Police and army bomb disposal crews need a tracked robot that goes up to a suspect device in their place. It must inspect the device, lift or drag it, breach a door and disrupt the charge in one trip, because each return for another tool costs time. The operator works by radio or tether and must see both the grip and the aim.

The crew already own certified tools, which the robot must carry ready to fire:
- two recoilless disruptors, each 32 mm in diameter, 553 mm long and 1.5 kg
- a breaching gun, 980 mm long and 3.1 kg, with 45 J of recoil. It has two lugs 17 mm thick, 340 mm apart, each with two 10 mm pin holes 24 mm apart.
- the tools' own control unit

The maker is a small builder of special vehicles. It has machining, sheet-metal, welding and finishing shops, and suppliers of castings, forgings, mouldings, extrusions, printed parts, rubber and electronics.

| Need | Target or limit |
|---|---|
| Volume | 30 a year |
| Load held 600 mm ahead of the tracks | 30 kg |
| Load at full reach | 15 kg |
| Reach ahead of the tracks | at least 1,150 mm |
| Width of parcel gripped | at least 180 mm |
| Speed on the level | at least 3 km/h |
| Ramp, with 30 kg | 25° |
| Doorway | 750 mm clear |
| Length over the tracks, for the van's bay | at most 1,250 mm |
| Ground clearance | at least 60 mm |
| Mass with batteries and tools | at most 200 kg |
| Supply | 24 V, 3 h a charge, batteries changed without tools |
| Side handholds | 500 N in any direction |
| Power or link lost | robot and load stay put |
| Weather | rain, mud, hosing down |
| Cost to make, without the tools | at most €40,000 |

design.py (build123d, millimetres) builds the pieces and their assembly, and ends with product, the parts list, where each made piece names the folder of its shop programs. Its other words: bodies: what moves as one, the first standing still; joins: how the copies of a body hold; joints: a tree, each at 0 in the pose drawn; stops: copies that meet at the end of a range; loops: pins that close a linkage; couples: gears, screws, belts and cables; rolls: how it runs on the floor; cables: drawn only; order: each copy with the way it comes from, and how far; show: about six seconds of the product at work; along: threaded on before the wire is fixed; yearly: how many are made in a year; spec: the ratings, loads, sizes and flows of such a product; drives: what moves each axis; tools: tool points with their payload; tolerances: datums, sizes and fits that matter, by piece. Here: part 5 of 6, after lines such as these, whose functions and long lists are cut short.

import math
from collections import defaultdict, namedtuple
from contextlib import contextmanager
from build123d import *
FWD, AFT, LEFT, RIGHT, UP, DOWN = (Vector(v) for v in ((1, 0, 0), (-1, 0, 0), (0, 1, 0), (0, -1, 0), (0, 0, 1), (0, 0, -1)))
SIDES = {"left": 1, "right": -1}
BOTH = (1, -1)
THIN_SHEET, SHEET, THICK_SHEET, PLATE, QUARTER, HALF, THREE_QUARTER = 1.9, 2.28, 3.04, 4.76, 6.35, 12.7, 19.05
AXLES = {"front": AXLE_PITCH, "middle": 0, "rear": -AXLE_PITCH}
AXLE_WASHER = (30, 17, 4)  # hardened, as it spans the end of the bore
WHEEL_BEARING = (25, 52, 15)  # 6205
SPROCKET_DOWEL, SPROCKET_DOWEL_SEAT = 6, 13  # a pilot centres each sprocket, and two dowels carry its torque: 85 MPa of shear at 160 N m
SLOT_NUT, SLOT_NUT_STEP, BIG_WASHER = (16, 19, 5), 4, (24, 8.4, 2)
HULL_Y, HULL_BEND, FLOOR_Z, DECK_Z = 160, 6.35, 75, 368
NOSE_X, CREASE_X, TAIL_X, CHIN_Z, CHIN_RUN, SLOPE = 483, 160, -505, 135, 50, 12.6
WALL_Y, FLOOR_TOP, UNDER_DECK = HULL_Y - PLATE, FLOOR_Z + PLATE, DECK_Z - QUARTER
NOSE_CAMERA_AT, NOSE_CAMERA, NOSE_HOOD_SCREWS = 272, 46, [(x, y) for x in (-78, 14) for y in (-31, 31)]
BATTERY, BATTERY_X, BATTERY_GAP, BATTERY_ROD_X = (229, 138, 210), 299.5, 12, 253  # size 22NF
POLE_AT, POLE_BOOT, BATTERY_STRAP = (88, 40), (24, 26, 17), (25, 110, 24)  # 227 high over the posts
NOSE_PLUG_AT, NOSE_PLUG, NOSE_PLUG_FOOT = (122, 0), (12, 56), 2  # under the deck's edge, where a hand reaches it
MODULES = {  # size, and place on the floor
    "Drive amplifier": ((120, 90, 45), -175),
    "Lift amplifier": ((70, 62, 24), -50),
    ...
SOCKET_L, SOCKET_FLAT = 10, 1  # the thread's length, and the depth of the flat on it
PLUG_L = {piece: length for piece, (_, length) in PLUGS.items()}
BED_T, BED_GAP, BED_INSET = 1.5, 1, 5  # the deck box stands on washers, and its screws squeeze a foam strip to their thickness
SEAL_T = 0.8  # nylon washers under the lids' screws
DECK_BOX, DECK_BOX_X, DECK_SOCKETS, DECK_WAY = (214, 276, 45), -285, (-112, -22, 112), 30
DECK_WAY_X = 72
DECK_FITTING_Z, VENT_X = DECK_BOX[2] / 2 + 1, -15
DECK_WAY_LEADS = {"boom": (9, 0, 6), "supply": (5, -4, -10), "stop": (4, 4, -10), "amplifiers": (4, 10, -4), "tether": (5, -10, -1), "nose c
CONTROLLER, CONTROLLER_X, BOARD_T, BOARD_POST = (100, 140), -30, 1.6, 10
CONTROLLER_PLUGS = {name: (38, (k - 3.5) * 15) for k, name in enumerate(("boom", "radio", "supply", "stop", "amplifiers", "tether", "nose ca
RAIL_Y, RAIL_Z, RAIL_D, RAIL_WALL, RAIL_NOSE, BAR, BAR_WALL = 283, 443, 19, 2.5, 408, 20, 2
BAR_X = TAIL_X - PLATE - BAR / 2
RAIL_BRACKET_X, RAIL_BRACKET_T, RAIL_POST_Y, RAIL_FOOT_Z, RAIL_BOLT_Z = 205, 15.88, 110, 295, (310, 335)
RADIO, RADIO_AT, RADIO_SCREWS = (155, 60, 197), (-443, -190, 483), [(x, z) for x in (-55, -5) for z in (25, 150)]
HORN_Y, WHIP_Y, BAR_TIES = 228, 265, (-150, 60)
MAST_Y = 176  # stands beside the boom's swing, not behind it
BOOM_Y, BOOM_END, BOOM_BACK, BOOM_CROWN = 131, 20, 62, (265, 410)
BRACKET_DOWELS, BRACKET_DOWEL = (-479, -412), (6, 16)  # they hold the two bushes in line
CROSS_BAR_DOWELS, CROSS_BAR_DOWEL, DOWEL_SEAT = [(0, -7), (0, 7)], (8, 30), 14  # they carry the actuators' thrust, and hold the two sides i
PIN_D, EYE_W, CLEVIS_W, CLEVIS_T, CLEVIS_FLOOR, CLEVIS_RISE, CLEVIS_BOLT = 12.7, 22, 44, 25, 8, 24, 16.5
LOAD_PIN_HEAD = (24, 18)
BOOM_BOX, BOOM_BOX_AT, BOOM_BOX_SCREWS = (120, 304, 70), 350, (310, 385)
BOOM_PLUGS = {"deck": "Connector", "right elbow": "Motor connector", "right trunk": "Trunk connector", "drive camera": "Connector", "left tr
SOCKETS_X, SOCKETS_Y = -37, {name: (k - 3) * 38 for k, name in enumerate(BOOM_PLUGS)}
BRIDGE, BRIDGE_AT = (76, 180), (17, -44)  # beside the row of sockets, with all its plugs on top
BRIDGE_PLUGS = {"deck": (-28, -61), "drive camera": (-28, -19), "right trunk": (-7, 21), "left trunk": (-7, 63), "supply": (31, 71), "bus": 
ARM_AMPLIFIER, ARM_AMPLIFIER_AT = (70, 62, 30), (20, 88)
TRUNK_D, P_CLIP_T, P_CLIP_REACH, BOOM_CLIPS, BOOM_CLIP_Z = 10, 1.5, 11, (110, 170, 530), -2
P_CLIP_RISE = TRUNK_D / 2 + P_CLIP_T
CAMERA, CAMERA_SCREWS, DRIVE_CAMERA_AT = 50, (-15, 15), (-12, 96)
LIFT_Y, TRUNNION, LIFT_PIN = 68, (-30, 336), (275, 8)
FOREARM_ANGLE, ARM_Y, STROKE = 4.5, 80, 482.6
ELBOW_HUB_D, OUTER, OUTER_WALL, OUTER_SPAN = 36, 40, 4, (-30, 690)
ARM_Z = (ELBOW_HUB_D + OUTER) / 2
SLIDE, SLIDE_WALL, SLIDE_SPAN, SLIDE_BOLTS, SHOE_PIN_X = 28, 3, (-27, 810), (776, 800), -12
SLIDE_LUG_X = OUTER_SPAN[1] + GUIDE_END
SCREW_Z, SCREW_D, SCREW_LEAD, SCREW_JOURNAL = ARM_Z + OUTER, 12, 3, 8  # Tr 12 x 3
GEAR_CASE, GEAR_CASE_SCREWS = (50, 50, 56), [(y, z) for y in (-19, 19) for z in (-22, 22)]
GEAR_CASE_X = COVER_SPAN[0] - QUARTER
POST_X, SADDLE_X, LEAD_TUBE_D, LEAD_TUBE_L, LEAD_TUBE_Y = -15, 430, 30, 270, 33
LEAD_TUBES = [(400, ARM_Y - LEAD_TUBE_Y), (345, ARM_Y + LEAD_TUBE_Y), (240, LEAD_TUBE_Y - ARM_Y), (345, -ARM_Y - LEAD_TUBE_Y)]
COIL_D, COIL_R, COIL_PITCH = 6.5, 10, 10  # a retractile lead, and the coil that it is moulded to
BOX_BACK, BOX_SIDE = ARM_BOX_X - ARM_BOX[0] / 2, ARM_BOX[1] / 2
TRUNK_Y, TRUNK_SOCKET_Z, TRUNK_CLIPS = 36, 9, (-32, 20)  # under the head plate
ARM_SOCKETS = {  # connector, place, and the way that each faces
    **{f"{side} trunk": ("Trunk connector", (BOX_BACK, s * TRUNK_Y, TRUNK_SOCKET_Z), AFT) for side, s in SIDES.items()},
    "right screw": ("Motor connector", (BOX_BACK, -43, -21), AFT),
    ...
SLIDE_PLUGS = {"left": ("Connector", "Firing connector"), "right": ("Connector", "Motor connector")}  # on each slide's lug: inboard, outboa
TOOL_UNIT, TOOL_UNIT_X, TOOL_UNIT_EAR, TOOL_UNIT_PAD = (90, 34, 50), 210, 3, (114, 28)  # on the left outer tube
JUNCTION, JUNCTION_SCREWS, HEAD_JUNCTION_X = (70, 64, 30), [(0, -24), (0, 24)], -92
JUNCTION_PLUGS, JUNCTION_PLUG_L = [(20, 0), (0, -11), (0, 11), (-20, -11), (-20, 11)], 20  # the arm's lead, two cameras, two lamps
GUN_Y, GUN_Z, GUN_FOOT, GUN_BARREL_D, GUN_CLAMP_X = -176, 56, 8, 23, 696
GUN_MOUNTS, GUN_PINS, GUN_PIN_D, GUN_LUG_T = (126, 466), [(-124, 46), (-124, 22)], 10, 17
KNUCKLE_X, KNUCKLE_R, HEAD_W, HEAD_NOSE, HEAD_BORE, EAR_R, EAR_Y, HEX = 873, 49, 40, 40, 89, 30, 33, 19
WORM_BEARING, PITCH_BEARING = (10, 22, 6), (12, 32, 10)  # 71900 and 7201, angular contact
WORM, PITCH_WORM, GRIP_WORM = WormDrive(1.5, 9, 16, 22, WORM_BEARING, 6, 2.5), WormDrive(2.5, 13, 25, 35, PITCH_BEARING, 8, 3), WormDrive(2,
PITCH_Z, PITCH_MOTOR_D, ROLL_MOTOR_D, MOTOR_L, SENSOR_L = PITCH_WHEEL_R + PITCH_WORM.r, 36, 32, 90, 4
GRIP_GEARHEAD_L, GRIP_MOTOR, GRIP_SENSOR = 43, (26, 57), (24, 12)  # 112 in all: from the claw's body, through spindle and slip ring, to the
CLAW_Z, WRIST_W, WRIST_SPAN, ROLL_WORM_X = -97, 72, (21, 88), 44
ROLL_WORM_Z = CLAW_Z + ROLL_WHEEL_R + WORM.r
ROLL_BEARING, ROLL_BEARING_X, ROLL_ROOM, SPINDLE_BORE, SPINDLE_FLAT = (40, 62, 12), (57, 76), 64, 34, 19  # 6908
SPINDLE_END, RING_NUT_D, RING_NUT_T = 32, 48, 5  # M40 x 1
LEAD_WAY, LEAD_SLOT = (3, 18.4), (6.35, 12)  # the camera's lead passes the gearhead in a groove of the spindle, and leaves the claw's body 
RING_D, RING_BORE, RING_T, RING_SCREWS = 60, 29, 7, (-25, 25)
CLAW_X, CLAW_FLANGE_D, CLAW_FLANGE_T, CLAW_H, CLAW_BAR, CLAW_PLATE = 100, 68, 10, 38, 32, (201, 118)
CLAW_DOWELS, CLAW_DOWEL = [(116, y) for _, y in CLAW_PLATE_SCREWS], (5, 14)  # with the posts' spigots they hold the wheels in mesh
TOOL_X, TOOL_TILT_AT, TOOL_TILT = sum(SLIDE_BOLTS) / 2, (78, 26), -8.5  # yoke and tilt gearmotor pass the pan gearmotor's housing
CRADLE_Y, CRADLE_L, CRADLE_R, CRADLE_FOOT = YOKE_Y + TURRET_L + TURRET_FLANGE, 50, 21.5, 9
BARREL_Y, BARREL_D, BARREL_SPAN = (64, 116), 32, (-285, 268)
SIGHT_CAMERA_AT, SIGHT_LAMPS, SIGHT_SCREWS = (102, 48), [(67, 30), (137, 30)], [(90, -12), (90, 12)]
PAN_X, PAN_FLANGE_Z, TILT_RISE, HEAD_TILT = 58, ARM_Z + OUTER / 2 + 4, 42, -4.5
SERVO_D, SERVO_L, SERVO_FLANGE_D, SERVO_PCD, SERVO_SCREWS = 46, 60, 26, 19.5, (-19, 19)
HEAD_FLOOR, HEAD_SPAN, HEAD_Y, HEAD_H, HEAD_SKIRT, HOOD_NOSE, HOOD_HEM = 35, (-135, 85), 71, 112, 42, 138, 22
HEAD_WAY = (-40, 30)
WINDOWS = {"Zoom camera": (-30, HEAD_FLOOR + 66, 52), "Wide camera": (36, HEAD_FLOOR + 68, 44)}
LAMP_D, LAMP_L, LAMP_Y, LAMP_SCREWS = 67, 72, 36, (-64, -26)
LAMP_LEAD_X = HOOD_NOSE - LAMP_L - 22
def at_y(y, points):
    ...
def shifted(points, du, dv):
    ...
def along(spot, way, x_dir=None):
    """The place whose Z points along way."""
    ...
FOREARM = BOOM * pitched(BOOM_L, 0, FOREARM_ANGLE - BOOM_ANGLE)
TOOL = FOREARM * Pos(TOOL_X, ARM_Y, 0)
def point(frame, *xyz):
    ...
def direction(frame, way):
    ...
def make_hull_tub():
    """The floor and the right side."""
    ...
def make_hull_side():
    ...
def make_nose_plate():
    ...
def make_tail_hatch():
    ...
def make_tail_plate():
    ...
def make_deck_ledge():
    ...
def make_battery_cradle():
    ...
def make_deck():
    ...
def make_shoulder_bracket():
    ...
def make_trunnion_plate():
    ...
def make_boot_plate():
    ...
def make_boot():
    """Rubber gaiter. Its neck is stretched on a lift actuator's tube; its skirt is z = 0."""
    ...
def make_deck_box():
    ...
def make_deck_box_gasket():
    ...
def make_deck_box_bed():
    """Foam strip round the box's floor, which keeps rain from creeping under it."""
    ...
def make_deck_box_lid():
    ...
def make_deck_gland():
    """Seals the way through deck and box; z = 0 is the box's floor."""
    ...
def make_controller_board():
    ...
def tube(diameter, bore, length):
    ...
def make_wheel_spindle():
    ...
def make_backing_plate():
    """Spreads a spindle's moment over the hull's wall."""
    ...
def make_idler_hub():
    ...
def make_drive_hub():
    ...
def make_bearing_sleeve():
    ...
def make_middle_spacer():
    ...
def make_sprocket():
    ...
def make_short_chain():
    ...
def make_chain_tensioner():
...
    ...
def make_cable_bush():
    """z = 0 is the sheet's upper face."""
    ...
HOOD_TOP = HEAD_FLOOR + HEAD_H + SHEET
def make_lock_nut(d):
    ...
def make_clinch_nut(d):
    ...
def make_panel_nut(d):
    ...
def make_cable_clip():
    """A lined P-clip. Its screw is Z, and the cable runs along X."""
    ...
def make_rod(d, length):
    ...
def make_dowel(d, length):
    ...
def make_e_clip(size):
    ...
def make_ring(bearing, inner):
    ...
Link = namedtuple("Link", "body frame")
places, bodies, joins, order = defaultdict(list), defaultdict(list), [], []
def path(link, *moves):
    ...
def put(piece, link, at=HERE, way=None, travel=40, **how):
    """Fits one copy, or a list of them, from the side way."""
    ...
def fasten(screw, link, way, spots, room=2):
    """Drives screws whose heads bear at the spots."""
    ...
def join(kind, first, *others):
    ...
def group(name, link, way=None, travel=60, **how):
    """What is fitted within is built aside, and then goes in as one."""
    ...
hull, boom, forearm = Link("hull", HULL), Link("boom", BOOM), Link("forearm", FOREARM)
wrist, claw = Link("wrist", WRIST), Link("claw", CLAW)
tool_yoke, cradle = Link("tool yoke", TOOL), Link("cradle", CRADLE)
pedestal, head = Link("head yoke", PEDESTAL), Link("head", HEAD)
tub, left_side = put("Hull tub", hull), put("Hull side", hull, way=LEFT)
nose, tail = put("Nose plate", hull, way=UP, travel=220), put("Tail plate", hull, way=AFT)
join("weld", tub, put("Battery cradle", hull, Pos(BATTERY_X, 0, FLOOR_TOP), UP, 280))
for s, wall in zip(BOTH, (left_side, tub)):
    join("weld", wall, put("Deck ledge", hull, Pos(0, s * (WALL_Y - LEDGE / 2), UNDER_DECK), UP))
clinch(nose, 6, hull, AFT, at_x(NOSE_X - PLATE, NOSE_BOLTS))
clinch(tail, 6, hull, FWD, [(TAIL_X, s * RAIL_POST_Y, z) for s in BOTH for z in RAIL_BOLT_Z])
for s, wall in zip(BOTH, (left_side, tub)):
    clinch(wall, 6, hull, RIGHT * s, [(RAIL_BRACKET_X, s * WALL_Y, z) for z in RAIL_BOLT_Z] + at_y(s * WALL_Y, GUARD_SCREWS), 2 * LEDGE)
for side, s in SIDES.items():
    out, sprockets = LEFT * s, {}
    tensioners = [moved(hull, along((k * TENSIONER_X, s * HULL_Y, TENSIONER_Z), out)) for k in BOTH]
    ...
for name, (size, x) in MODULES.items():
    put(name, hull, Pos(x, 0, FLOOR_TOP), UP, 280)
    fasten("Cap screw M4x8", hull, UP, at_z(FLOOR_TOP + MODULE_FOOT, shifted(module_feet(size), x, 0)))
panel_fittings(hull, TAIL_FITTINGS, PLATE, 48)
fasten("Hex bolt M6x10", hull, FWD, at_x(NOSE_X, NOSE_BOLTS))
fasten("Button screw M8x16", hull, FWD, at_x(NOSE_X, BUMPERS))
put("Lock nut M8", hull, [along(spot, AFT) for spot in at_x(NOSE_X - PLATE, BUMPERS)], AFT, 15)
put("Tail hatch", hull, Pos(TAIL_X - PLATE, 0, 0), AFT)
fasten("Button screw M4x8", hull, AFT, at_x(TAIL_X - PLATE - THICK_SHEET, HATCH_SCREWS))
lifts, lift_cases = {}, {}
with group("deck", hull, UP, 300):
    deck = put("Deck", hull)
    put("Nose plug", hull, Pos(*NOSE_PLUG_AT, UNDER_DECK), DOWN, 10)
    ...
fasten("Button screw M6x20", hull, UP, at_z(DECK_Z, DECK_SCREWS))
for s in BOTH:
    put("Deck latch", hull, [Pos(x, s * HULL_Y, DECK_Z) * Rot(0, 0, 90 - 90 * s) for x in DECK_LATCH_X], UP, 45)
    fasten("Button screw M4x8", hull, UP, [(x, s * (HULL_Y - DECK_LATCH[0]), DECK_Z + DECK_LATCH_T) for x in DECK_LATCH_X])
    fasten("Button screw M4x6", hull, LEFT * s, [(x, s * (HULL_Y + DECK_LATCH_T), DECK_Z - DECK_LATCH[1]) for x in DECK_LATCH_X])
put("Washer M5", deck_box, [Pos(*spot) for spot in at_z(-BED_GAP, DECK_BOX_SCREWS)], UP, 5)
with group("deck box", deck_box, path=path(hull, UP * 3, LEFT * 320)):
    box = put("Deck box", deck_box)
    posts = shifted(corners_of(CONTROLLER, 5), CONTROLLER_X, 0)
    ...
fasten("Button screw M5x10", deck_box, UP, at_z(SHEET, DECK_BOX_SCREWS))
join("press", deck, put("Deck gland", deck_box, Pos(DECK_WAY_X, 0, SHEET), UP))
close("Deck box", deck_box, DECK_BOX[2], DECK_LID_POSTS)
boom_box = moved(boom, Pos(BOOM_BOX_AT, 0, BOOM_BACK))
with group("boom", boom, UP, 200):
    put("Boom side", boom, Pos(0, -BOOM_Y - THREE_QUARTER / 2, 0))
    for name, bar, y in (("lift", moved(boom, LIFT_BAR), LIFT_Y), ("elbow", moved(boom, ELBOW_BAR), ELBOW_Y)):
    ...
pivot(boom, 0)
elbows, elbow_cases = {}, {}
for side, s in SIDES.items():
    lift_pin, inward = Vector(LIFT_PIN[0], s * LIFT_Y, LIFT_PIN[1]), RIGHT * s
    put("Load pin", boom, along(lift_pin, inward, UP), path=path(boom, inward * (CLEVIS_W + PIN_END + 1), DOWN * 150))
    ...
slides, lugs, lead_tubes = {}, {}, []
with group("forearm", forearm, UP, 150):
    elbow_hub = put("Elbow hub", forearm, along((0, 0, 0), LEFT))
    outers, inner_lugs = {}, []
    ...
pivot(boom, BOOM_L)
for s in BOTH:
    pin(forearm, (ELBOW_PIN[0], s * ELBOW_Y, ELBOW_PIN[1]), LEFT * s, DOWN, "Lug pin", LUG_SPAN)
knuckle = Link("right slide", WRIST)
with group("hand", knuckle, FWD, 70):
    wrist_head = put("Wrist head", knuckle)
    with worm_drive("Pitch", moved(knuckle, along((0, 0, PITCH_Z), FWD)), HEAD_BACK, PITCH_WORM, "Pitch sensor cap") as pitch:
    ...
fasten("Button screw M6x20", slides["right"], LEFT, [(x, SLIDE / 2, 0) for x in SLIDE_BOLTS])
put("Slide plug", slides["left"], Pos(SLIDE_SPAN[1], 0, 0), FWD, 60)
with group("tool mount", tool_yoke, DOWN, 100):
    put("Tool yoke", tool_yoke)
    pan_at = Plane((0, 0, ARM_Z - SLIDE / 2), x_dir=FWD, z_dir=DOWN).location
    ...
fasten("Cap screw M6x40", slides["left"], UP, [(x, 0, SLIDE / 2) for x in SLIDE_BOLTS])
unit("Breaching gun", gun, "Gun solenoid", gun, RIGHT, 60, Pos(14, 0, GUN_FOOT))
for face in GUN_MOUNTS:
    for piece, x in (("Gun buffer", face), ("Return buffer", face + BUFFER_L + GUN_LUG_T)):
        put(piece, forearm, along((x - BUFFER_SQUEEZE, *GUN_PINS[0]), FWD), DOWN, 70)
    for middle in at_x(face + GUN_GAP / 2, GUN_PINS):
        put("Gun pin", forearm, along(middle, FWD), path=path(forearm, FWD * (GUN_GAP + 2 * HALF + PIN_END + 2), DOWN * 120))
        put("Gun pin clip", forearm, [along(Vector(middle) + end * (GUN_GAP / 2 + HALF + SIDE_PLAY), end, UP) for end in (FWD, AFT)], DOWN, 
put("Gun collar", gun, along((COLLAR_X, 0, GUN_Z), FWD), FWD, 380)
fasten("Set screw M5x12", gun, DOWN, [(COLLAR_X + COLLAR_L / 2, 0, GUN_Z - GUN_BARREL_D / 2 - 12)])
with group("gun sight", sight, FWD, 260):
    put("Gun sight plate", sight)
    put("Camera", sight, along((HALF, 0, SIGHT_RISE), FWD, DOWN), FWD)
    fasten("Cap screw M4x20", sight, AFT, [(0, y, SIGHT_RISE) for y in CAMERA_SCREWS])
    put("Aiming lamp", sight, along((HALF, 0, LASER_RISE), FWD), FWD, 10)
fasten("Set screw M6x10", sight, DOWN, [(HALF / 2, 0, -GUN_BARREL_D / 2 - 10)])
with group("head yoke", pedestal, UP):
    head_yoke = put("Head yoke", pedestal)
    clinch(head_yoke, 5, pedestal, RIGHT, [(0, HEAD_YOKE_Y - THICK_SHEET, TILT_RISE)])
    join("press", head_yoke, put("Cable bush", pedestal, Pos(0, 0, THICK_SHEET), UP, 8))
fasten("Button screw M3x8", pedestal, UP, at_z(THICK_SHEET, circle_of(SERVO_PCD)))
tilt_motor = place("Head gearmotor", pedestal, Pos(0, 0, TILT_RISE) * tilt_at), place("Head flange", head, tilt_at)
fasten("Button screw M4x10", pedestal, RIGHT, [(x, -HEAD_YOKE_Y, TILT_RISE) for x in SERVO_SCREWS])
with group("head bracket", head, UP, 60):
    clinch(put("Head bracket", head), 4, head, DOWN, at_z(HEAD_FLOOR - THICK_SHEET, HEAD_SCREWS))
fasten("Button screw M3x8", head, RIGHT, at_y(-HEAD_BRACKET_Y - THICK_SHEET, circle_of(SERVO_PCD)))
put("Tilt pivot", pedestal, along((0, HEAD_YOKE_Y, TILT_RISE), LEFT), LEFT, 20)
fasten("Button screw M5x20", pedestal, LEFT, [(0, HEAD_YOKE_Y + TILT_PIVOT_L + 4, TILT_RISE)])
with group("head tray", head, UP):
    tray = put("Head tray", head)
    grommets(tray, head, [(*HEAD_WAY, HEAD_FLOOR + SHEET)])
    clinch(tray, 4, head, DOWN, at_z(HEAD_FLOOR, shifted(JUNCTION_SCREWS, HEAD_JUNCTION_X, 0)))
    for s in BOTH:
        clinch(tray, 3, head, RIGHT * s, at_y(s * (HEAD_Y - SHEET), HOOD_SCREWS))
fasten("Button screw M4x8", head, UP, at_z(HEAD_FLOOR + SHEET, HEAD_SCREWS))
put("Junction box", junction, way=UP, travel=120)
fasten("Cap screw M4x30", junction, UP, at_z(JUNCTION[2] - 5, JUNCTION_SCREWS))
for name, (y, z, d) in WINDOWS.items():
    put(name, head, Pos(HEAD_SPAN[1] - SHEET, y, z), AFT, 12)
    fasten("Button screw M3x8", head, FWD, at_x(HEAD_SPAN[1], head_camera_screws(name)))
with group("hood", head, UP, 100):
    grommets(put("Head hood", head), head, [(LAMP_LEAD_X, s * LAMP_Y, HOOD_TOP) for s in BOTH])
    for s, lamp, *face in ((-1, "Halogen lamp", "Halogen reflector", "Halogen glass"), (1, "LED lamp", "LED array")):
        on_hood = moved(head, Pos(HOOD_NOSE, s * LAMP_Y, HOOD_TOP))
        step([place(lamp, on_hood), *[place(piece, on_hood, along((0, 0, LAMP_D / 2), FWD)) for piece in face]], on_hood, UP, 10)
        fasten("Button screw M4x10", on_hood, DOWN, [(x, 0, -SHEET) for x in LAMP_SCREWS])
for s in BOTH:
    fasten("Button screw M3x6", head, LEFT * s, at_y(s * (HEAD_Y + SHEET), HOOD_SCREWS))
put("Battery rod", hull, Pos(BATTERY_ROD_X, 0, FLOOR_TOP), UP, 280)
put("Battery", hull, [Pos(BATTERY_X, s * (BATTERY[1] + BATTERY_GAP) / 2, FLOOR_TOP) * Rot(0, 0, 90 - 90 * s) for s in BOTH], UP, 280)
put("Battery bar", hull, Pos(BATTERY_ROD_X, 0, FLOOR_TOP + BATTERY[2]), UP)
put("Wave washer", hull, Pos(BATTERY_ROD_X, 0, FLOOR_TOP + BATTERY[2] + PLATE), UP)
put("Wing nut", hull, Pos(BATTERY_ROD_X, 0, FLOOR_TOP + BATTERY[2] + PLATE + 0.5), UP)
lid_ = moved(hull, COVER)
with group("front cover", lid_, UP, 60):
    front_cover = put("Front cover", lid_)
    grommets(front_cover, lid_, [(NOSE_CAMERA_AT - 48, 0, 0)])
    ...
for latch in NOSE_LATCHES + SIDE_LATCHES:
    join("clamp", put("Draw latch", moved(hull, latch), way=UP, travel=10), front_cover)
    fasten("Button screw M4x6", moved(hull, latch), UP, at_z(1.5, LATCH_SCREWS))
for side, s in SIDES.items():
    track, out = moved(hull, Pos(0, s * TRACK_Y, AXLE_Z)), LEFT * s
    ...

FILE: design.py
# 12. The rails are one MIG weldment; they carry radio, horn and aerials.
with group("rails", hull, path=path(hull, UP * 145, AFT * 1000)):
    rear_bar = put("Rear bar", hull, Pos(BAR_X, 0, RAIL_Z))
    rails = put("Side rail", hull, [along((BAR_X + BAR / 2, s * RAIL_Y, RAIL_Z), FWD) for s in BOTH], FWD)
    for s, rail in zip(BOTH, rails):
        join("weld", rear_bar, rail, put("Rail post", hull, Pos(BAR_X, s * RAIL_POST_Y, 0), DOWN))
        join("weld", rail, put("Rail bracket", hull, Pos(RAIL_BRACKET_X, 0, 0) * Rot(0, 0, 90 - 90 * s), RIGHT * s))
    join("weld", rear_bar, put("Radio bracket", hull, Pos(0, RADIO_AT[1], 0), UP))
    put("Radio", hull, Pos(*RADIO_AT), UP, 220)
    fasten("Button screw M5x12", hull, LEFT, at_y(RADIO_AT[1] + PLATE, shifted(RADIO_SCREWS, RADIO_AT[0], RADIO_AT[2])))
for s in BOTH:
    fasten("Button screw M6x30", hull, LEFT * s, [(RAIL_BRACKET_X, s * (HULL_Y + BAR), z) for z in RAIL_BOLT_Z])
fasten("Button screw M6x12", hull, AFT, [(BAR_X + BAR / 2 - BAR_WALL, s * RAIL_POST_Y, z) for s in BOTH for z in RAIL_BOLT_Z], BAR)
for s, rail in zip(BOTH, rails):
    join("press", rail, put("Rail plug", hull, along((RAIL_NOSE, s * RAIL_Y, RAIL_Z), FWD), FWD, 12))
put("Radio aerial", hull, Pos(*RADIO_AT) * Pos(-52, -42, RADIO[2] + 26), UP)
put("Horn", hull, along((BAR_X + BAR / 2, HORN_Y, RAIL_Z + 25), FWD, LEFT), FWD, 10)
fasten("Button screw M6x16", hull, AFT, [(BAR_X + BAR / 2 - BAR_WALL, HORN_Y, RAIL_Z)], BAR)
put("Mast", hull, Pos(BAR_X, MAST_Y, RAIL_Z + BAR / 2), UP, 10)
put("Whip aerial", hull, Pos(BAR_X, WHIP_Y, RAIL_Z + BAR / 2), UP, 10)
fasten("Button screw M6x12", hull, DOWN, [(BAR_X, y, RAIL_Z + BAR / 2 - BAR_WALL) for y in (MAST_Y, WHIP_Y)], BAR)
join("tie", rear_bar, *put("Cable tie", hull, [Pos(BAR_X, y, RAIL_Z) for y in BAR_TIES], in_place="tied"))


# ---------------------------------------------------------------- cables

def cable(d, *runs, finish="black rubber", bend=4.5):
    """Each run is a link and the corners at which the cable is tied to it; between two runs it hangs free."""
    through = []
    for link, *corners in runs:
        spots = [point(link.frame, *c) for c in corners]
        legs = [b - a for a, b in zip(spots, spots[1:])]
        wanted = [0] + [bend * d * math.tan(math.radians(a.get_angle(b)) / 2) for a, b in zip(legs, legs[1:])] + [0]
        room = [(leg.length - 0.5) / max(a + b, 0.1) for leg, a, b in zip(legs, wanted, wanted[1:])]
        cuts = [cut * min(1, *room[max(k - 1, 0):k + 1]) for k, cut in enumerate(wanted)]
        for k, way in enumerate(leg.normalized() for leg in legs):
            through += [[link.body, tuple(spot), tuple(way)] for spot in (spots[k] + way * cuts[k], spots[k + 1] - way * cuts[k + 1])]
    cables.append({"d": d, "finish": finish, "through": through})


def coiled(first, start, y, slide):
    """A retractile lead: it runs into its tube, and its coils draw out as the slide extends."""
    quarters = 4 * int((SLIDE_LUG_X - start - 90) / COIL_PITCH)

    def on_coil(k):
        """After k quarter turns; a turn more at each end leads to the tube's axis."""
        out = k - min(max(k, 0), quarters)
        radius = COIL_R * (1 - (out / 4) ** 2)
        return point(FOREARM, start + 50 + k * COIL_PITCH / 4 + 1.5 * out * abs(out), y + radius * math.cos(k * math.pi / 2), SCREW_Z + radius * math.sin(k * math.pi / 2))

    cable(COIL_D, (forearm, *first, (start, y, SCREW_Z)), bend=3.1)
    cables[-1]["through"] += [[forearm.body, tuple(on_coil(k)), tuple((on_coil(k + 0.1) - on_coil(k - 0.1)).normalized())] for k in range(-3, quarters + 4)]
    cables[-1]["through"].append([slide.body, tuple(point(FOREARM, SLIDE_LUG_X + HALF - SOCKET_L, y, SCREW_Z)), tuple(direction(FOREARM, FWD))])


# Rails
#   24 V, 150 A: two 12 V 55 Ah batteries in series, each with a fuse on a post, through the isolator to the contactor.
#     All returns meet at the drive amplifier and the fuse block's bar; the hull carries no current.
#     The tail's charging socket reaches the battery side of the isolator through a 20 A fuse: the robot charges switched off,
#     and with the isolator open a charger feeds nothing but the batteries.
#   24 V switched, 150 A: from the contactor to the drive amplifier (2 x 60 A peak), through a 40 A fuse to the lift
#     amplifier (2 x 15 A) and the tilt sensor, and through another to the boom box, on 2 x 6 mm2 and two 25 A contacts a pole.
#     There it feeds the arm amplifier (33 A peak) and the bridge board; the controller keeps their sum under 40 A.
#     The bridge board has three fuses: 10 A for itself, 3 A beside that for the tool control unit (2 A, right trunk),
#     and 3 A behind it for the head lamps (1 A, left trunk).
#   24 V unswitched, 3 A fuse: from the contactor's input to the controller board, which makes 12 V 3 A (radio 0.9 A, nose
#     camera 0.3 A, the horn's 7 W bridge amplifier 0.9 A) and 5 V, and so can pull the contactor in.
#   12 V, 3 A and 5 V on the bridge board: the arm's cameras and small lights, position sensors and load pins.
# Plugs
#   Sockets of one size are keyed apart, so that each plug fits its own socket only. The disruptors' firing lead has the only
#     push-pull plug, and its socket the only thread of its size on the left slide.
#   The tool control unit's supply takes two 1.5 A contacts a pole of its plug, and the bus and the interlock loop two each.
# Drivers and inputs
#   Wheel motors, their brakes and encoders: drive amplifier, one 10 mm cable a side. The brakes fall in without power.
#   Lift actuators: lift amplifier in the hull. Elbow actuators (11 A peak, 15 A fuse) and their brakes: arm amplifier in the
#     boom box, each by its own lead and 15 A plug. Their potentiometers and end switches share the motors' cables.
#   Claw extension (7 A peak, 10 A fuse) and wrist pitch (4 A, 5 A fuse): arm amplifier, straight into six 0.75 mm2 cores and
#     7.5 A contacts of the right trunk, two a pole for the extension, and on from the forearm box by 15 A plugs.
#   Tool extension, claw roll, grip, tool pan and tilt, camera pan and tilt: one bridge each on the bridge board, with its
#     current limit set by a resistor, on 0.35 mm2 cores. The two trunks end at the forearm box, where each lead has its plug.
#   Each of these nine axes has an absolute sensor, whose voltage the bridge board reads on one core, so that none needs
#     homing. The extensions' end switches cut their motors.
#   Four retractile leads reach the slides' sockets: the hand's motors (6 x 0.5 mm2), its sensors and camera (7 x 0.14 mm2
#     and a coaxial core), the tool mount, and the tools. Grip and claw camera: through the slip ring.
#   Video: each board ends its cameras' lines in 75 ohm, picks one, and sends it on through a 75 ohm line driver.
#   The RS-485 bus reaches the amplifiers, the tilt sensor and the bridge board, and through the right trunk the zoom camera
#     and the tools' own certified control unit, which has a key switch; only that unit is wired to the tools.
#     The boards' receivers are fail-safe: they read an idle, open or shorted line as high.
#   The gun's channel of that unit is dead until its interlock loop is closed. The loop runs, through the forearm box alone, over
#     the second pole of the claw extension's inner end switch: the gun fires only with the claw right in, where the roll motor
#     lies behind the muzzle and the straight claw 115 below the bore.
#   The stop button and the charging socket's contact lie in series with the contactor's coil, so that nothing moves while a
#     charger is plugged in; the controller drops the coil too when the link is lost.
# Limits that the controller keeps
#   From the two load pins, the arm's sensors and the tilt sensor it works out where the robot's weight and load stand.
#     At two thirds of the tipping load it refuses every move that reaches further, and it ramps each stop so that the
#     robot stays on its tracks; when the link is lost it ramps down before it drops the contactor.
#   With the boom forward of where it is drawn, the elbow stops where the forearms come within 30 of the hull: at -44 with the
#     shoulder at -5, -40 at -10, -36 at -20, -26 at -30, -19 at -35 and -7 at -41; the shoulder stops on the same line.
#   Wrist pitch waits for 200 of claw extension, tool pan and tilt for the full stroke, and neither slide comes back until they are straight.
#   The barrels pan across the claw's way: they do so only with the claw right in, and the claw stays in until they point ahead.
#   It passes on an order to fire the gun only while its sensors too show the claw right in and the wrist straight.
cables = []
RED, GREY_LEAD = {"finish": "red rubber"}, {"finish": "#9aa3ad rubber"}
TOPS = {name: FLOOR_TOP + size[2] for name, (size, _) in MODULES.items()}
POLE_X, POLE_Y, POLE_Z = POLE_AT[0] + POLE_BOOT[0] / 2, (BATTERY[1] + BATTERY_GAP) / 2 - POLE_AT[1], FLOOR_TOP + BATTERY[2] + POLE_BOOT[2] / 2
LOW = FLOOR_TOP + 13  # the cables that lie along the floor
WAY_X, SOCKET_Z, BOARD_Z = DECK_BOX_X + DECK_WAY_X, DECK_Z + BED_GAP + DECK_FITTING_Z, DECK_Z + BED_GAP + BOARD_POST + BOARD_T
SOCKET_X, BOOM_WAY_Y, OVER_BOARD = DECK_BOX_X + DECK_BOX[0] / 2, DECK_WAY_LEADS["boom"][2], BOARD_Z + 17


def to_controller(plug):
    x, y = CONTROLLER_PLUGS[plug]
    return (DECK_BOX_X + CONTROLLER_X + x, y, OVER_BOARD), (DECK_BOX_X + CONTROLLER_X + x, y, BOARD_Z)


def up_the_way(plug, z):
    """From the height z in the hull, through the deck's gland, to a plug on the controller."""
    _, dx, dy = DECK_WAY_LEADS[plug]
    return (WAY_X + dx, dy, z), (WAY_X + dx, dy, OVER_BOARD), *to_controller(plug)


# In the hull
cable(9, (hull, (BATTERY_X + POLE_X, POLE_Y, POLE_Z), (444, POLE_Y, POLE_Z - 8), (444, -POLE_Y, POLE_Z - 8), (BATTERY_X + POLE_X, -POLE_Y, POLE_Z)), bend=3.2, **RED)
cable(9, (hull, (BATTERY_X - POLE_X, -POLE_Y, POLE_Z), (140, -POLE_Y, POLE_Z), (100, -125, 280), (100, -125, LOW), (-472, -125, LOW), (-472, -125, 250), (-472, -72, 250)), **RED)
cable(9, (hull, (BATTERY_X - POLE_X, POLE_Y, POLE_Z), (140, POLE_Y, POLE_Z), (100, 125, 280), (100, 125, LOW), (-175, 125, LOW), (-175, 45, LOW)))
cable(9, (hull, (-478, -62, 240), (-478, -50, 160), (-400, -34, LOW + 40), (-320, -14, LOW + 40)), **RED)
cable(9, (hull, (-264, 0, LOW + 5), (-235, 0, LOW + 5)), **RED)
cable(7, (hull, (-320, 0, LOW + 5), (-360, 0, LOW + 5)), **RED)
cable(6, (hull, (-320, -14, LOW + 14), (-360, -14, LOW + 14)), **RED)
cable(7, (hull, (TAIL_X - PLATE + 25, 0, 250), (-405, 0, 250), (-405, 0, TOPS["Fuse block"])), **RED)
cable(6, (hull, (-412, -14, TOPS["Fuse block"]), (-412, -14, 215), (-435, -66, 250), (TAIL_X - PLATE + 45, -66, 250)), **RED)
cable(7, (hull, (-215, -45, LOW), (-215, -85, LOW), (-390, -85, LOW), (-390, -22, LOW)))
cable(7, (hull, (-390, 22, LOW - 2), (-390, 80, LOW - 2), (-300, 80, LOW + 14), (-50, 80, LOW + 14), (-50, 31, LOW + 2)), **RED)
cable(7, (hull, (-115, 0, LOW - 2), (-85, 0, LOW - 2)))
cable(9, (hull, (-375, 8, TOPS["Fuse block"]), (-375, 8, 250), (WAY_X, BOOM_WAY_Y, 250), (WAY_X, BOOM_WAY_Y, 400), (WAY_X - 20, 70, 400), (WAY_X - 20, DECK_SOCKETS[2], SOCKET_Z), (SOCKET_X - SOCKET_L, DECK_SOCKETS[2], SOCKET_Z)), bend=3.1)
cable(5, (hull, (-375, -10, TOPS["Fuse block"]), (-375, -10, 270), *up_the_way("supply", 270)), **RED)
cable(4, (hull, (TAIL_X - PLATE + 20, 0, 260), (TAIL_X - PLATE + 20, 0, 308)))
cable(4, (hull, (TAIL_X - PLATE + 40, 0, 318), (-292, 0, 318), (-292, -8, TOPS["Contactor"])))
cable(4, (hull, (-275, -10, TOPS["Contactor"]), (-275, -10, 220), *up_the_way("stop", 220)))
cable(4, (hull, (-200, -4, TOPS["Drive amplifier"]), (-200, -4, 190), *up_the_way("amplifiers", 240)))
cable(4, (hull, (-115, 14, LOW + 2), (-85, 14, LOW + 2)))
cable(4, (hull, (-15, 0, LOW - 4), (10, 0, LOW - 4)))
cable(5, (hull, (TAIL_X - PLATE + SOCKET_L, 62, 250), (-470, 62, 250), (-430, 30, 335), *up_the_way("tether", 335)))
# The nose camera's lead lies in a loose loop on the batteries: the cover lifts 250 before it must be unplugged.
x, y, z = *NOSE_PLUG_AT, UNDER_DECK - NOSE_PLUG[0] / 2 - 1
cable(4, (lid_, (NOSE_CAMERA_AT - 34, 0, 18), (NOSE_CAMERA_AT - 48, 0, 15), (NOSE_CAMERA_AT - 48, 0, -20), (NOSE_CAMERA_AT - 100, 0, -9), (110, 0, -9), (100, 30, -9)),
      (hull, (250, 110, 325), (240, 135, 322), (180, 135, 322), (185, y, z - 5), (x + NOSE_PLUG[1] / 2, y, z)), bend=3.8)
cable(4, (hull, (x - NOSE_PLUG[1] / 2, y, z), (40, y, z), (-150, 30, 325), *up_the_way("nose camera", 325)), bend=3.8)
for side, s in SIDES.items():
    cable(10, (hull, (-115, s * 32, LOW + 18), (-55, s * 45, LOW + 30), (-45, s * 109, 200), (AXLES["rear"] + 267, s * 109, 200)), bend=4)
    cable(7, (hull, (-30, s * 12, TOPS["Lift amplifier"]), (-30, s * 12, LOW + 16)), (lift_cases[side], (-88, 48, -s * 52), (-105, 44, -s * 34), (-105, 44, -s * 21)), bend=3.4)
for plug, y in (("boom", DECK_SOCKETS[0]), ("radio", DECK_SOCKETS[1])):
    cable(4, (hull, (SOCKET_X - SOCKET_L, y - 3, SOCKET_Z + 3), (WAY_X, y - 3, SOCKET_Z + 3), *to_controller(plug)))
HORN_X, HORN_WALL = DECK_BOX_X + VENT_X, DECK_BOX[1] / 2
cable(4, (hull, (HORN_X, HORN_WALL - SOCKET_L, SOCKET_Z), (HORN_X, 95, SOCKET_Z), *to_controller("horn")))

# On the deck
PLUG_X, OVER_LID = SOCKET_X + PLUG_L["Connector"], DECK_Z + BED_GAP + DECK_BOX[2] + TRUNK_D
RADIO_PLUG = (RADIO_AT[0] + 58, RADIO_AT[1] - 44)
cable(8, (hull, (PLUG_X, DECK_SOCKETS[1], SOCKET_Z), (5, -22, 400), (5, -125, 400), (-100, -150, 382), (-330, -150, 382), (RADIO_PLUG[0], -170, 400), (*RADIO_PLUG, 400), (*RADIO_PLUG, RADIO_AT[2] - 48)), bend=5, **GREY_LEAD)
cable(4, (hull, (HORN_X, HORN_WALL + PLUG_L["Small connector"], SOCKET_Z), (HORN_X, 196, SOCKET_Z), (-455, 196, 410), (-455, HORN_Y, 410), (-455, HORN_Y, RAIL_Z)), bend=3.5)
cable(4, (hull, (BAR_X - 8, WHIP_Y, RAIL_Z + 20), (BAR_X - 30, WHIP_Y, RAIL_Z + 20), (BAR_X - 24, 200, RAIL_Z), (BAR_X - 13, 150, RAIL_Z), (BAR_X - 13, -205, RAIL_Z), (BAR_X - 14, -228, RAIL_Z + 20), (BAR_X + 14, -235, RAIL_Z + 22), (BAR_X + 14, -235, RADIO_AT[2])))

# Along the boom
PLUG_AT = BOOM_BOX_AT + SOCKETS_X
PLUG_ENDS = {name: (PLUG_AT, y, BOOM_BACK - PLUG_L[BOOM_PLUGS[name]]) for name, y in SOCKETS_Y.items()}
CLIP_Y, CLIP_Z, UNDER_HEAD = BOOM_Y - P_CLIP_RISE, BOOM_CLIP_Z - P_CLIP_REACH, ARM_Z + OUTER / 2 - QUARTER - P_CLIP_RISE
for (side, s), feed in zip(SIDES.items(), ("supply", "deck")):
    y = s * DECK_SOCKETS[2]
    cable(TRUNK_D, (hull, (SOCKET_X + PLUG_L[BOOM_PLUGS[feed]], y, SOCKET_Z), (-80, y, SOCKET_Z), (-80, y + s * 20, 466), (-160, y + s * 20, 466), (-230, y, OVER_LID), (-390, s * 8, OVER_LID), (-415, s * 12, OVER_LID)),
          (boom, (50, s * 112, CLIP_Z), (85, s * CLIP_Y, CLIP_Z), (215, s * CLIP_Y, CLIP_Z), (255, s * 114, -55), (*PLUG_ENDS[feed][:2], -55), PLUG_ENDS[feed]), bend=3.4, **(GREY_LEAD if s > 0 else {}))
    plug = PLUG_ENDS[f"{side} trunk"]
    cable(TRUNK_D, (boom, plug, (*plug[:2], -100), (380, s * 55, -105), (405, s * CLIP_Y, -85), (470, s * CLIP_Y, CLIP_Z), (570, s * CLIP_Y, CLIP_Z), (590, s * 100, 10), (620, s * 56, 20), (645, s * TRUNK_Y, 55)),
          (forearm, (5, s * TRUNK_Y, UNDER_HEAD), (148, s * TRUNK_Y, UNDER_HEAD), (182, s * TRUNK_Y, TRUNK_SOCKET_Z), (BOX_BACK - PLUG_L["Trunk connector"], s * TRUNK_Y, TRUNK_SOCKET_Z)), bend=3.6)
x, _, z = PLUG_ENDS["drive camera"]
for side, s in SIDES.items():
    plug = PLUG_ENDS[f"{side} elbow"]
    cable(6, (boom, plug, (*plug[:2], -16), (340, s * 56, -55), (360, s * 53, -75)), (elbow_cases[side], (60, 0, -44), (60, 0, -36)), **GREY_LEAD)
    cable(3, (boom, (x + 2, s * 3, z), (x + 2, s * 3, -26), (LIFT_PIN[0] + 20, s * 24, -32), (LIFT_PIN[0], s * 37, -26), (LIFT_PIN[0], s * 37, LIFT_PIN[1] - LOAD_PIN_HEAD[0] / 2)))
cable(4, (boom, (x - 2, 0, z), (x - 2, 0, -12), (255, -15, -30), (230, -35, 10), (195.5, -35, 10)))

# In the boom box every lead arches over from its socket, and is plugged in from above.
AMPLIFIER_TOP = SHEET + ARM_AMPLIFIER[2]
ON_BRIDGE = {plug: (BRIDGE_AT[0] + u, BRIDGE_AT[1] + v, BOARD_POST + BOARD_T) for plug, (u, v) in BRIDGE_PLUGS.items()}


def arch(d, start, end, z, **look):
    cable(d, (boom_box, start, (*start[:2], z), (*end[:2], z), end), bend=3.2, **look)


for plug, d, z in (("deck", 4, 54), ("drive camera", 4, 36), ("right trunk", 7, 54), ("left trunk", 7, 54)):
    arch(d, (SOCKETS_X, SOCKETS_Y[plug], SOCKET_L), ON_BRIDGE[plug], z)
for plug, shift, d, u, v, z, look in (("right elbow", 0, 6, 14, -28, 62, {}), ("left elbow", 0, 6, 8, -12, 58, {}), ("right trunk", 6.5, 5, -10, -28, 63, {}), ("supply", -4, 4.5, 8, 20, 58, RED), ("supply", 4, 4.5, 8, 28, 58, {})):
    arch(d, (SOCKETS_X, SOCKETS_Y[plug] + shift, SOCKET_L), (u, ARM_AMPLIFIER_AT[1] + v, AMPLIFIER_TOP), z, **look)
arch(5, (50, ARM_AMPLIFIER_AT[1] - 20, AMPLIFIER_TOP), ON_BRIDGE["supply"], 52, **RED)
arch(3, (38, ARM_AMPLIFIER_AT[1] - 20, AMPLIFIER_TOP), ON_BRIDGE["bus"], 60)


# On the forearms
def from_box(socket, straight):
    """From the end of a plug on the forearm box, straight on for so far."""
    piece, spot, way = ARM_SOCKETS[socket]
    return [tuple(Vector(spot) + way * (PLUG_L[piece] + run)) for run in (0, straight)]


for side, s in SIDES.items():
    cable(5, (forearm, *from_box(f"{side} screw", 30), (170, s * 52, 38), (-110, s * 52, 36), (GEAR_CASE_X - 25, s * ARM_Y, 24), (GEAR_CASE_X - 25, s * ARM_Y, SCREW_Z - GEAR_CASE[2] / 2)))
cable(4, (forearm, *from_box("pan", 40), (130, 0, 5), (PAN_X + SERVO_D / 2 - 2, 0, 5)))
cable(3.5, (forearm, *from_box("tilt", 40), (130, -8, -32), (PAN_X, -2.7, -32), (PAN_X, -2.7, 5)), (pedestal, (0, -2.7, 0), (0, -2.7, TILT_RISE - SERVO_D / 2 + 2)))
HEAD_PLUGS = [(HEAD_JUNCTION_X + x, y, HEAD_FLOOR + SHEET + JUNCTION[2] + JUNCTION_PLUG_L) for x, y in JUNCTION_PLUGS]
cable(5, (forearm, *from_box("head", 40), (135, 2, -36), (PAN_X, 2, -36), (PAN_X, 2, 5)), (pedestal, (0, 2, -5), (0, 2, 16), (-28, 8, 16), (-34, 12, 21)),
      (head, (*HEAD_WAY, HEAD_FLOOR - 10), (*HEAD_WAY, HEAD_FLOOR + 70), (*HEAD_PLUGS[0][:2], HEAD_FLOOR + 70), HEAD_PLUGS[0]), bend=3.4)
(tool_mount, y_mount), (tool_leads, y_tools), (hand_signals, y_signals), (hand_motors, y_motors) = LEAD_TUBES
UNIT_Y, UNDER_UNIT = ARM_Y + OUTER / 2 + QUARTER + TOOL_UNIT[1] / 2, ARM_Z - TOOL_UNIT[2] / 2 - 24
coiled([*from_box("tool mount", 22), (375, y_mount, SCREW_Z)], tool_mount, y_mount, slides["left"])
coiled([(TOOL_UNIT_X + TOOL_UNIT[0] / 2 + 24, UNIT_Y, ARM_Z + 12), (295, UNIT_Y, ARM_Z + 12), (325, y_tools, SCREW_Z)], tool_leads, y_tools, slides["left"])
coiled([*from_box("hand signals", 45), (174, y_signals, SCREW_Z)], hand_signals, y_signals, slides["right"])
coiled([*from_box("hand motors", 24), (295, y_motors - 3, SCREW_Z)], hand_motors, y_motors, slides["right"])
cable(4, (forearm, *from_box("tool control", 28), (275, UNIT_Y, -40), (TOOL_UNIT_X + 20, UNIT_Y, -40), (TOOL_UNIT_X + 20, UNIT_Y, UNDER_UNIT)), bend=3.4)
cable(4, (forearm, (TOOL_UNIT_X - 20, UNIT_Y, UNDER_UNIT), (TOOL_UNIT_X - 20, UNIT_Y, -42), (205, -140, -42), (110, -160, -14), (70, GUN_Y, -14), (32, GUN_Y, -14)))
x, z = GUN_CLAMP_X + 34, GUN_Z + SIGHT_RISE
cable(4, (forearm, *from_box("gun sight", 44), (630, -140, 0), (665, -140, z), (x - 30, -132, z), (x, -132, z), (x, GUN_Y + CAMERA / 2, z)))
cable(3, (forearm, (x + 12, GUN_Y + CAMERA / 2, z - 10), (x + 12, -138, z - 10), (x + 12, -138, GUN_Z + LASER_RISE), (x + 12, GUN_Y + 7.5, GUN_Z + LASER_RISE)))

# In the head
for name, length, plug in (("Zoom camera", 100, HEAD_PLUGS[1]), ("Wide camera", 60, HEAD_PLUGS[2])):
    y, z, _ = WINDOWS[name]
    cable(4, (head, plug, (*plug[:2], z + 17), (-50, y, z + 17), (HEAD_SPAN[1] - SHEET - length, y, z + 17)))
for s, plug in zip((-1, 1), HEAD_PLUGS[3:]):
    y = s * LAMP_Y
    cable(3, (head, plug, (*plug[:2], HOOD_TOP - 16), (LAMP_LEAD_X, y, HOOD_TOP - 16), (LAMP_LEAD_X, y, HOOD_TOP + 25), (HOOD_NOSE - LAMP_L, y, HOOD_TOP + 25)))

# Wrist and claw. Each lead that crosses the knuckle is tied on opposite sides of its axis, so that pitching either way only slackens it.
PLUG_END = {piece: SLIDE_LUG_X + HALF + length for piece, length in PLUG_L.items()}
inboard, outboard = (PLUG_END[piece] - KNUCKLE_X for piece in SLIDE_PLUGS["right"])
y, z, ring_x = LEAD_TUBE_Y, SCREW_Z - ARM_Z, WRIST_SPAN[0] + 4.5
over_motor, roll_top = PITCH_Z + PITCH_MOTOR_D / 2, ROLL_WORM_Z + ROLL_MOTOR_D / 2 - 0.5
for s, d, x in ((1, 3, inboard), (-1, 4, outboard)):
    cable(d, (knuckle, (x, s * y, z + 3), (x + 16, s * y, z + 5), (x + 20, s * y, over_motor + 15), (-78 + s * 5, 0, over_motor + 15), (-78 + s * 5, 0, over_motor)), bend=3.2)
    cable(4, (knuckle, (x, s * (y + 2), z - 1), (x + 30, s * (y + 2), z - 1), (-22, s * 40, 58), (-12, s * 44, 36)), (wrist, (22, s * 56, CLAW_Z + 32), (ring_x, s * 56, CLAW_Z), (ring_x, s * (RING_D - 1) / 2, CLAW_Z)), **GREY_LEAD)
cable(4, (knuckle, (outboard, 2 - y, z - 3), (outboard + 30, 2 - y, z - 3), (-46, -46, 28), (-38, -50, 23)), (wrist, (34, -72, -20), (ROLL_WORM_X, -75, -27), (ROLL_WORM_X, -75, roll_top)), **GREY_LEAD)
cable(3, (knuckle, (inboard, y - 3, z), (-66, y - 3, z), (-62, y - 3, over_motor + 5), (-62, -y, over_motor + 5), (-46, -46, 38), (-36, -52, 28)), (wrist, (34, -84, -22), (ROLL_WORM_X, -88, -30), (ROLL_WORM_X, -88, roll_top)), **GREY_LEAD)
x, in_bore, in_way = SPINDLE_END + 3, (GRIP_MOTOR[0] + SPINDLE_BORE) / 4, LEAD_WAY[1] - 1.2
cable(3, (claw, (x, 0, -in_bore), (x + 6, 0, -in_bore), (x + 14, 0, -GRIP_MOTOR[0] / 2)))
cable(2, (claw, (x, 0, in_bore), (x + 10, 0, in_bore), (x + 30, 0, in_way), (CLAW_X + 10, 0, in_way), (CLAW_X + 10, 0, CLAW_H / 2 + QUARTER)), bend=3.5)

# Tool mount. Its leads are tied near the pan and the tilt axis, and arch between their ties with slack for both ranges.
(x, firing), tool_slide = (PLUG_END[piece] - TOOL_X for piece in SLIDE_PLUGS["left"]), Link("left slide", TOOL)
cable(3, (tool_slide, (x, -y - 2, SCREW_Z - 2), (x + 20, -y - 4, SCREW_Z - 2), (x + 20, -42, 19)))
cable(4, (tool_slide, (x, 2 - y, SCREW_Z - 2), (x + 10, 2 - y, SCREW_Z - 2), (-5, -4, SCREW_Z - 2), (0, 0, SCREW_Z - 2)), (tool_yoke, (50, -11, 62), (TOOL_TILT_AT[0] - 14, -11, 62)), bend=3.2)
cable(5, (tool_slide, (x, -y, SCREW_Z + 3), (x + 16, -y, SCREW_Z + 3), (-10, -13, 89), (0, 0, 94)), (tool_yoke, (47, -1, 87), (66, -14, 81), (TOOL_TILT_AT[0], -16, 100)),
      (cradle, (4, 54, 76), (14, 54, 60), (45, 50, 85), (100, 35, 100), (100, 30, 40), (52, 20, 50), (52, SIGHT_CAMERA_AT[0] - CAMERA / 2, 52)), bend=3.4)
for k, ((v, w), barrel) in enumerate(zip(SIGHT_LAMPS, BARREL_Y)):
    cable(3, (cradle, (CRADLE_L / 2, v, w), (10, v, w), (10, v + (SIGHT_CAMERA_AT[0] - v) / 3, 90), (45, SIGHT_CAMERA_AT[0] + (v - SIGHT_CAMERA_AT[0]) / 3, 90), (45, SIGHT_CAMERA_AT[0] + (v - SIGHT_CAMERA_AT[0]) / 3, SIGHT_CAMERA_AT[1] + CAMERA / 2)))
    cable(3, (tool_slide, (firing, y - 2 + 4 * k, SCREW_Z), (firing + 12, y - 2 + 4 * k, SCREW_Z), (firing + 14, 16 + 6 * k, SCREW_Z + 24)),
          (cradle, (-4, barrel + 8, 38), (-6, barrel + 8, 25), (-90, barrel, 28), (-115, barrel, 28), (-115, barrel, 15.5)), bend=3.2)


def copies(piece, shape):
    return [at * shape for at in places[piece]]


if __name__ == "__main__":
    assembly = Compound(children=[
        *copies("Hull tub", make_hull_tub()),  # Hull tub
        *copies("Hull side", make_hull_side()),  # Hull side
        *copies("Nose plate", make_nose_plate()),  # Nose plate
        *copies("Tail plate", make_tail_plate()),  # Tail plate
        *copies("Battery cradle", make_battery_cradle()),  # Battery cradle
        *copies("Deck ledge", make_deck_ledge()),  # Deck ledge
        *copies("Clinch nut M6", make_clinch_nut(6)),  # Clinch nut M6
        *copies("Wheel spindle", make_wheel_spindle()),  # Wheel spindle
        *copies("Backing plate", make_backing_plate()),  # Backing plate
        *copies("Idler hub", make_idler_hub()),  # Idler hub
        *copies("Wheel bearing outer ring", make_ring(WHEEL_BEARING, inner=False)),  # Wheel bearing outer ring
        *copies("Wheel bearing inner ring", make_ring(WHEEL_BEARING, inner=True)),  # Wheel bearing inner ring
        *copies("Bearing sleeve", make_bearing_sleeve()),  # Bearing sleeve
        *copies("Sprocket", make_sprocket()),  # Sprocket
        *copies("Axle washer", tube(*AXLE_WASHER)),  # Axle washer
        *copies("Axle nut", make_lock_nut(16)),  # Axle nut
        *copies("Middle spacer", make_middle_spacer()),  # Middle spacer
        *copies("Drive gearmotor", make_drive_gearmotor()),  # Drive gearmotor
        *copies("Drive shaft", make_drive_shaft()),  # Drive shaft
        *copies("Key", make_key()),  # Key
        *copies("Drive hub", make_drive_hub()),  # Drive hub
        *copies("Short chain", make_short_chain()),  # Short chain
        *copies("Chain tensioner", make_chain_tensioner()),  # Chain tensioner
        *copies("Tensioner sleeve", make_tensioner_sleeve()),  # Tensioner sleeve
        *copies("Slot nut", make_slot_nut()),  # Slot nut
        *copies("Big washer M8", tube(*BIG_WASHER)),  # Big washer M8
        *copies("Guard spacer", make_guard_spacer()),  # Guard spacer
        *copies("Chain guard", make_chain_guard()),  # Chain guard
        *copies("Lock nut M8", make_lock_nut(8)),  # Lock nut M8
        *copies("Drive amplifier", make_drive_amplifier()),  # Drive amplifier
        *copies("Lift amplifier", make_lift_amplifier()),  # Lift amplifier
        *copies("Contactor", make_contactor()),  # Contactor
        *copies("Fuse block", make_fuse_block()),  # Fuse block
        *copies("Tilt sensor", make_tilt_sensor()),  # Tilt sensor
        *copies("Charge socket", make_charge_socket()),  # Charge socket
        *copies("Stop button", make_stop_button()),  # Stop button
        *copies("Isolator", make_isolator()),  # Isolator
        *copies("Connector", make_connector()),  # Connector
        *copies("Motor connector", make_motor_connector()),  # Motor connector
        *copies("Trunk connector", make_trunk_connector()),  # Trunk connector
        *copies("Power connector", make_power_connector()),  # Power connector
        *copies("Firing connector", make_firing_connector()),  # Firing connector
        *copies("Signal connector", make_small_connector()),  # Signal connector
        *copies("Panel nut M12", make_panel_nut(12)),  # Panel nut M12
        *copies("Panel nut M16", make_panel_nut(16)),  # Panel nut M16
        *copies("Panel nut M20", make_panel_nut(20)),  # Panel nut M20
        *copies("Panel nut M22", make_panel_nut(22)),  # Panel nut M22
        *copies("Panel nut M25", make_panel_nut(25)),  # Panel nut M25
        *copies("Tail hatch", make_tail_hatch()),  # Tail hatch
        *copies("Deck", make_deck()),  # Deck
        *copies("Nose plug", make_nose_plug()),  # Nose plug
        *copies("Dowel 6x16", make_dowel(*BRACKET_DOWEL)),  # Dowel 6x16
        *copies("Dowel 6x20", make_dowel(SPROCKET_DOWEL, 20)),  # Dowel 6x20
        *copies("Dowel 6x40", make_dowel(SPROCKET_DOWEL, 40)),  # Dowel 6x40
        *copies("Shoulder bracket", make_shoulder_bracket()),  # Shoulder bracket
        *copies("Pivot bush", make_pivot_bush()),  # Pivot bush
        *copies("Lift actuator", make_lift_actuator()),  # Lift actuator
        *copies("Lift rod", make_lift_rod()),  # Lift rod
        *copies("Trunnion plate", make_trunnion_plate()),  # Trunnion plate
        *copies("Boot plate", make_boot_plate()),  # Boot plate
        *copies("Boot", make_boot()),  # Boot
        *copies("Deck latch", make_deck_latch()),  # Deck latch
        *copies("Washer M5", tube(10, 5.3, BED_GAP)),  # Washer M5
        *copies("Deck box", make_deck_box()),  # Deck box
        *copies("Port cap", make_port_cap()),  # Port cap
        *copies("Vent plug", make_vent_plug()),  # Vent plug
        *copies("Controller board", make_controller_board()),  # Controller board
        *copies("Deck box bed", make_deck_box_bed()),  # Deck box bed
        *copies("Deck gland", make_deck_gland()),  # Deck gland
        *copies("Deck box lid", make_deck_box_lid()),  # Deck box lid
        *copies("Deck box gasket", make_deck_box_gasket()),  # Deck box gasket
        *copies("Sealing washer", tube(9, 4.3, SEAL_T)),  # Sealing washer
        *copies("Boom side", make_boom_side()),  # Boom side
        *copies("Cross bar", make_cross_bar()),  # Cross bar
        *copies("Dowel 8x30", make_dowel(*CROSS_BAR_DOWEL)),  # Dowel 8x30
        *copies("Clevis", make_clevis()),  # Clevis
        *copies("Cable clip", make_cable_clip()),  # Cable clip
        *copies("Camera arm", make_camera_arm()),  # Camera arm
        *copies("Camera", make_camera()),  # Camera
        *copies("Boom box", make_boom_box()),  # Boom box
        *copies("Clinch nut M4", make_clinch_nut(4)),  # Clinch nut M4
        *copies("Arm amplifier", make_arm_amplifier()),  # Arm amplifier
        *copies("Bridge board", make_bridge_board()),  # Bridge board
        *copies("Boom box lid", make_boom_box_lid()),  # Boom box lid
        *copies("Boom box gasket", make_boom_box_gasket()),  # Boom box gasket
        *copies("Pivot shaft", make_pivot_shaft()),  # Pivot shaft
        *copies("Shaft cap", make_shaft_cap()),  # Shaft cap
        *copies("Clevis pin", make_clevis_pin()),  # Clevis pin
        *copies("Load pin", make_load_pin()),  # Load pin
        *copies("Pin clip", make_e_clip(PIN_D)),  # Pin clip
        *copies("Gun pin clip", make_e_clip(GUN_PIN_D)),  # Gun pin clip
        *copies("Elbow actuator", make_elbow_actuator()),  # Elbow actuator
        *copies("Elbow rod", make_elbow_rod()),  # Elbow rod
        *copies("Elbow hub", make_elbow_hub()),  # Elbow hub
        *copies("Outer tube", make_outer_tube()),  # Outer tube
        *copies("Keel plate", make_keel_plate()),  # Keel plate
        *copies("Lug plate", make_lug_plate()),  # Lug plate
        *copies("Lug bridge", make_lug_bridge()),  # Lug bridge
        *copies("Frame tie", make_frame_tie()),  # Frame tie
        *copies("Unit pad", make_unit_pad()),  # Unit pad
        *copies("Head plate", make_head_plate()),  # Head plate
        *copies("Gun bracket", make_gun_bracket()),  # Gun bracket
        *copies("Tube post", make_tube_post()),  # Tube post
        *copies("Tube saddle", make_tube_saddle()),  # Tube saddle

        *copies("Screw cover", make_screw_cover()),  # Screw cover
        *copies("Motor flange", make_motor_flange()),  # Motor flange
        *copies("Lead tube", make_lead_tube()),  # Lead tube
        *copies("Edge ring", make_edge_ring()),  # Edge ring
        *copies("Push tube", make_push_tube()),  # Push tube
        *copies("Lead nut", make_lead_nut()),  # Lead nut
        *copies("Lead screw", make_lead_screw()),  # Lead screw
        *copies("Screw gearmotor", make_screw_gearmotor()),  # Screw gearmotor
        *copies("Hollow shaft", make_hollow_shaft()),  # Hollow shaft
        *copies("Disc motor", make_disc_motor()),  # Disc motor
        *copies("Rod bush", make_rod_bush()),  # Rod bush
        *copies("Slide tube", make_slide_tube()),  # Slide tube
        *copies("Slide lug", make_slide_lug()),  # Slide lug
        *copies("Slide guide", make_slide_guide()),  # Slide guide
        *copies("Slide shoe", make_slide_shoe()),  # Slide shoe
        *copies("Shoe pin", make_rod(5, SLIDE)),  # Shoe pin
        *copies("Push tube plug", make_push_tube_plug()),  # Push tube plug
        *copies("Junction box", make_junction_box()),  # Junction box
        *copies("Forearm box", make_forearm_box()),  # Forearm box
        *copies("Small connector", make_small_connector()),  # Small connector
        *copies("Tool control unit", make_tool_control_unit()),  # Tool control unit
        *copies("Head gearmotor", make_head_gearmotor()),  # Head gearmotor
        *copies("Head flange", make_head_flange()),  # Head flange
        *copies("Lug pin", make_lug_pin()),  # Lug pin
        *copies("Wrist head", make_wrist_head()),  # Wrist head
        *copies("Pitch worm", make_pitch_worm()),  # Pitch worm
        *copies("Pitch bearing outer ring", make_ring(PITCH_BEARING, inner=False)),  # Pitch bearing outer ring
        *copies("Pitch bearing inner ring", make_ring(PITCH_BEARING, inner=True)),  # Pitch bearing inner ring
        *copies("Pitch motor", make_pitch_motor()),  # Pitch motor
        *copies("Pitch motor shaft", make_pitch_motor_shaft()),  # Pitch motor shaft
        *copies("Pitch sensor cap", make_sensor_cap()),  # Pitch sensor cap
        *copies("Pitch wheel", make_pitch_wheel()),  # Pitch wheel
        *copies("Knuckle bush", make_knuckle_bush()),  # Knuckle bush
        *copies("Knuckle cover", make_knuckle_cover()),  # Knuckle cover
        *copies("Knuckle washer", make_knuckle_washer()),  # Knuckle washer
        *copies("Wrist body", make_wrist_body()),  # Wrist body
        *copies("Roll bearing outer ring", make_ring(ROLL_BEARING, inner=False)),  # Roll bearing outer ring
        *copies("Roll bearing inner ring", make_ring(ROLL_BEARING, inner=True)),  # Roll bearing inner ring
        *copies("Roll spacer", make_roll_spacer()),  # Roll spacer
        *copies("Roll spindle", make_roll_spindle()),  # Roll spindle
        *copies("Worm", make_worm()),  # Worm
        *copies("Worm bearing outer ring", make_ring(WORM_BEARING, inner=False)),  # Worm bearing outer ring
        *copies("Worm bearing inner ring", make_ring(WORM_BEARING, inner=True)),  # Worm bearing inner ring
        *copies("Roll motor", make_roll_motor()),  # Roll motor
        *copies("Roll motor shaft", make_roll_motor_shaft()),  # Roll motor shaft
        *copies("Roll sensor cap", make_sensor_cap()),  # Roll sensor cap
        *copies("Roll wheel", make_roll_wheel()),  # Roll wheel
        *copies("Ring nut", make_ring_nut()),  # Ring nut
        *copies("Claw body", make_claw_body()),  # Claw body
        *copies("Dowel 5x14", make_dowel(*CLAW_DOWEL)),  # Dowel 5x14
        *copies("Grip motor", make_grip_motor()),  # Grip motor
        *copies("Grip motor shaft", make_grip_motor_shaft()),  # Grip motor shaft
        *copies("Grip worm", make_grip_worm()),  # Grip worm
        *copies("Grip bearing outer ring", make_ring(GRIP_WORM.bearing, inner=False)),  # Grip bearing outer ring
        *copies("Grip bearing inner ring", make_ring(GRIP_WORM.bearing, inner=True)),  # Grip bearing inner ring
        *copies("Grip wheel", make_grip_wheel()),  # Grip wheel
        *copies("Finger", make_finger()),  # Finger
        *copies("Jaw link", make_jaw_link()),  # Jaw link
        *copies("Finger pad", make_finger_pad()),  # Finger pad
        *copies("Finger liner", make_finger_liner()),  # Finger liner
        *copies("Jaw post", make_jaw_post()),  # Jaw post
        *copies("Claw plate", make_claw_plate()),  # Claw plate
        *copies("Claw camera", make_claw_camera()),  # Claw camera
        *copies("Slip ring", make_slip_ring()),  # Slip ring
        *copies("Slip ring rotor", make_slip_ring_rotor()),  # Slip ring rotor
        *copies("Wrist cover", make_wrist_cover()),  # Wrist cover
        *copies("Knuckle shaft", make_knuckle_shaft()),  # Knuckle shaft
        *copies("Knuckle cap", make_knuckle_cap()),  # Knuckle cap
        *copies("Slide plug", make_slide_plug()),  # Slide plug
        *copies("Tool yoke", make_tool_yoke()),  # Tool yoke
        *copies("Mount gearmotor", make_mount_gearmotor()),  # Mount gearmotor
        *copies("Mount flange", make_mount_flange()),  # Mount flange
        *copies("Barrel cradle", make_barrel_cradle()),  # Barrel cradle
        *copies("Sight plate", make_sight_plate()),  # Sight plate
        *copies("Aiming lamp", make_aiming_lamp()),  # Aiming lamp
        *copies("Disruptor", make_disruptor()),  # Disruptor
        *copies("Disruptor tail", make_disruptor_tail()),  # Disruptor tail
        *copies("Disruptor cap", make_disruptor_cap()),  # Disruptor cap
        *copies("Breaching gun", make_breaching_gun()),  # Breaching gun
        *copies("Gun solenoid", make_gun_solenoid()),  # Gun solenoid
        *copies("Gun buffer", make_gun_buffer()),  # Gun buffer
        *copies("Return buffer", make_return_buffer()),  # Return buffer
        *copies("Gun pin", make_gun_pin()),  # Gun pin
        *copies("Gun collar", make_gun_collar()),  # Gun collar
        *copies("Gun sight plate", make_gun_sight_plate()),  # Gun sight plate
        *copies("Head yoke", make_head_yoke()),  # Head yoke
        *copies("Clinch nut M5", make_clinch_nut(5)),  # Clinch nut M5
        *copies("Cable bush", make_cable_bush()),  # Cable bush
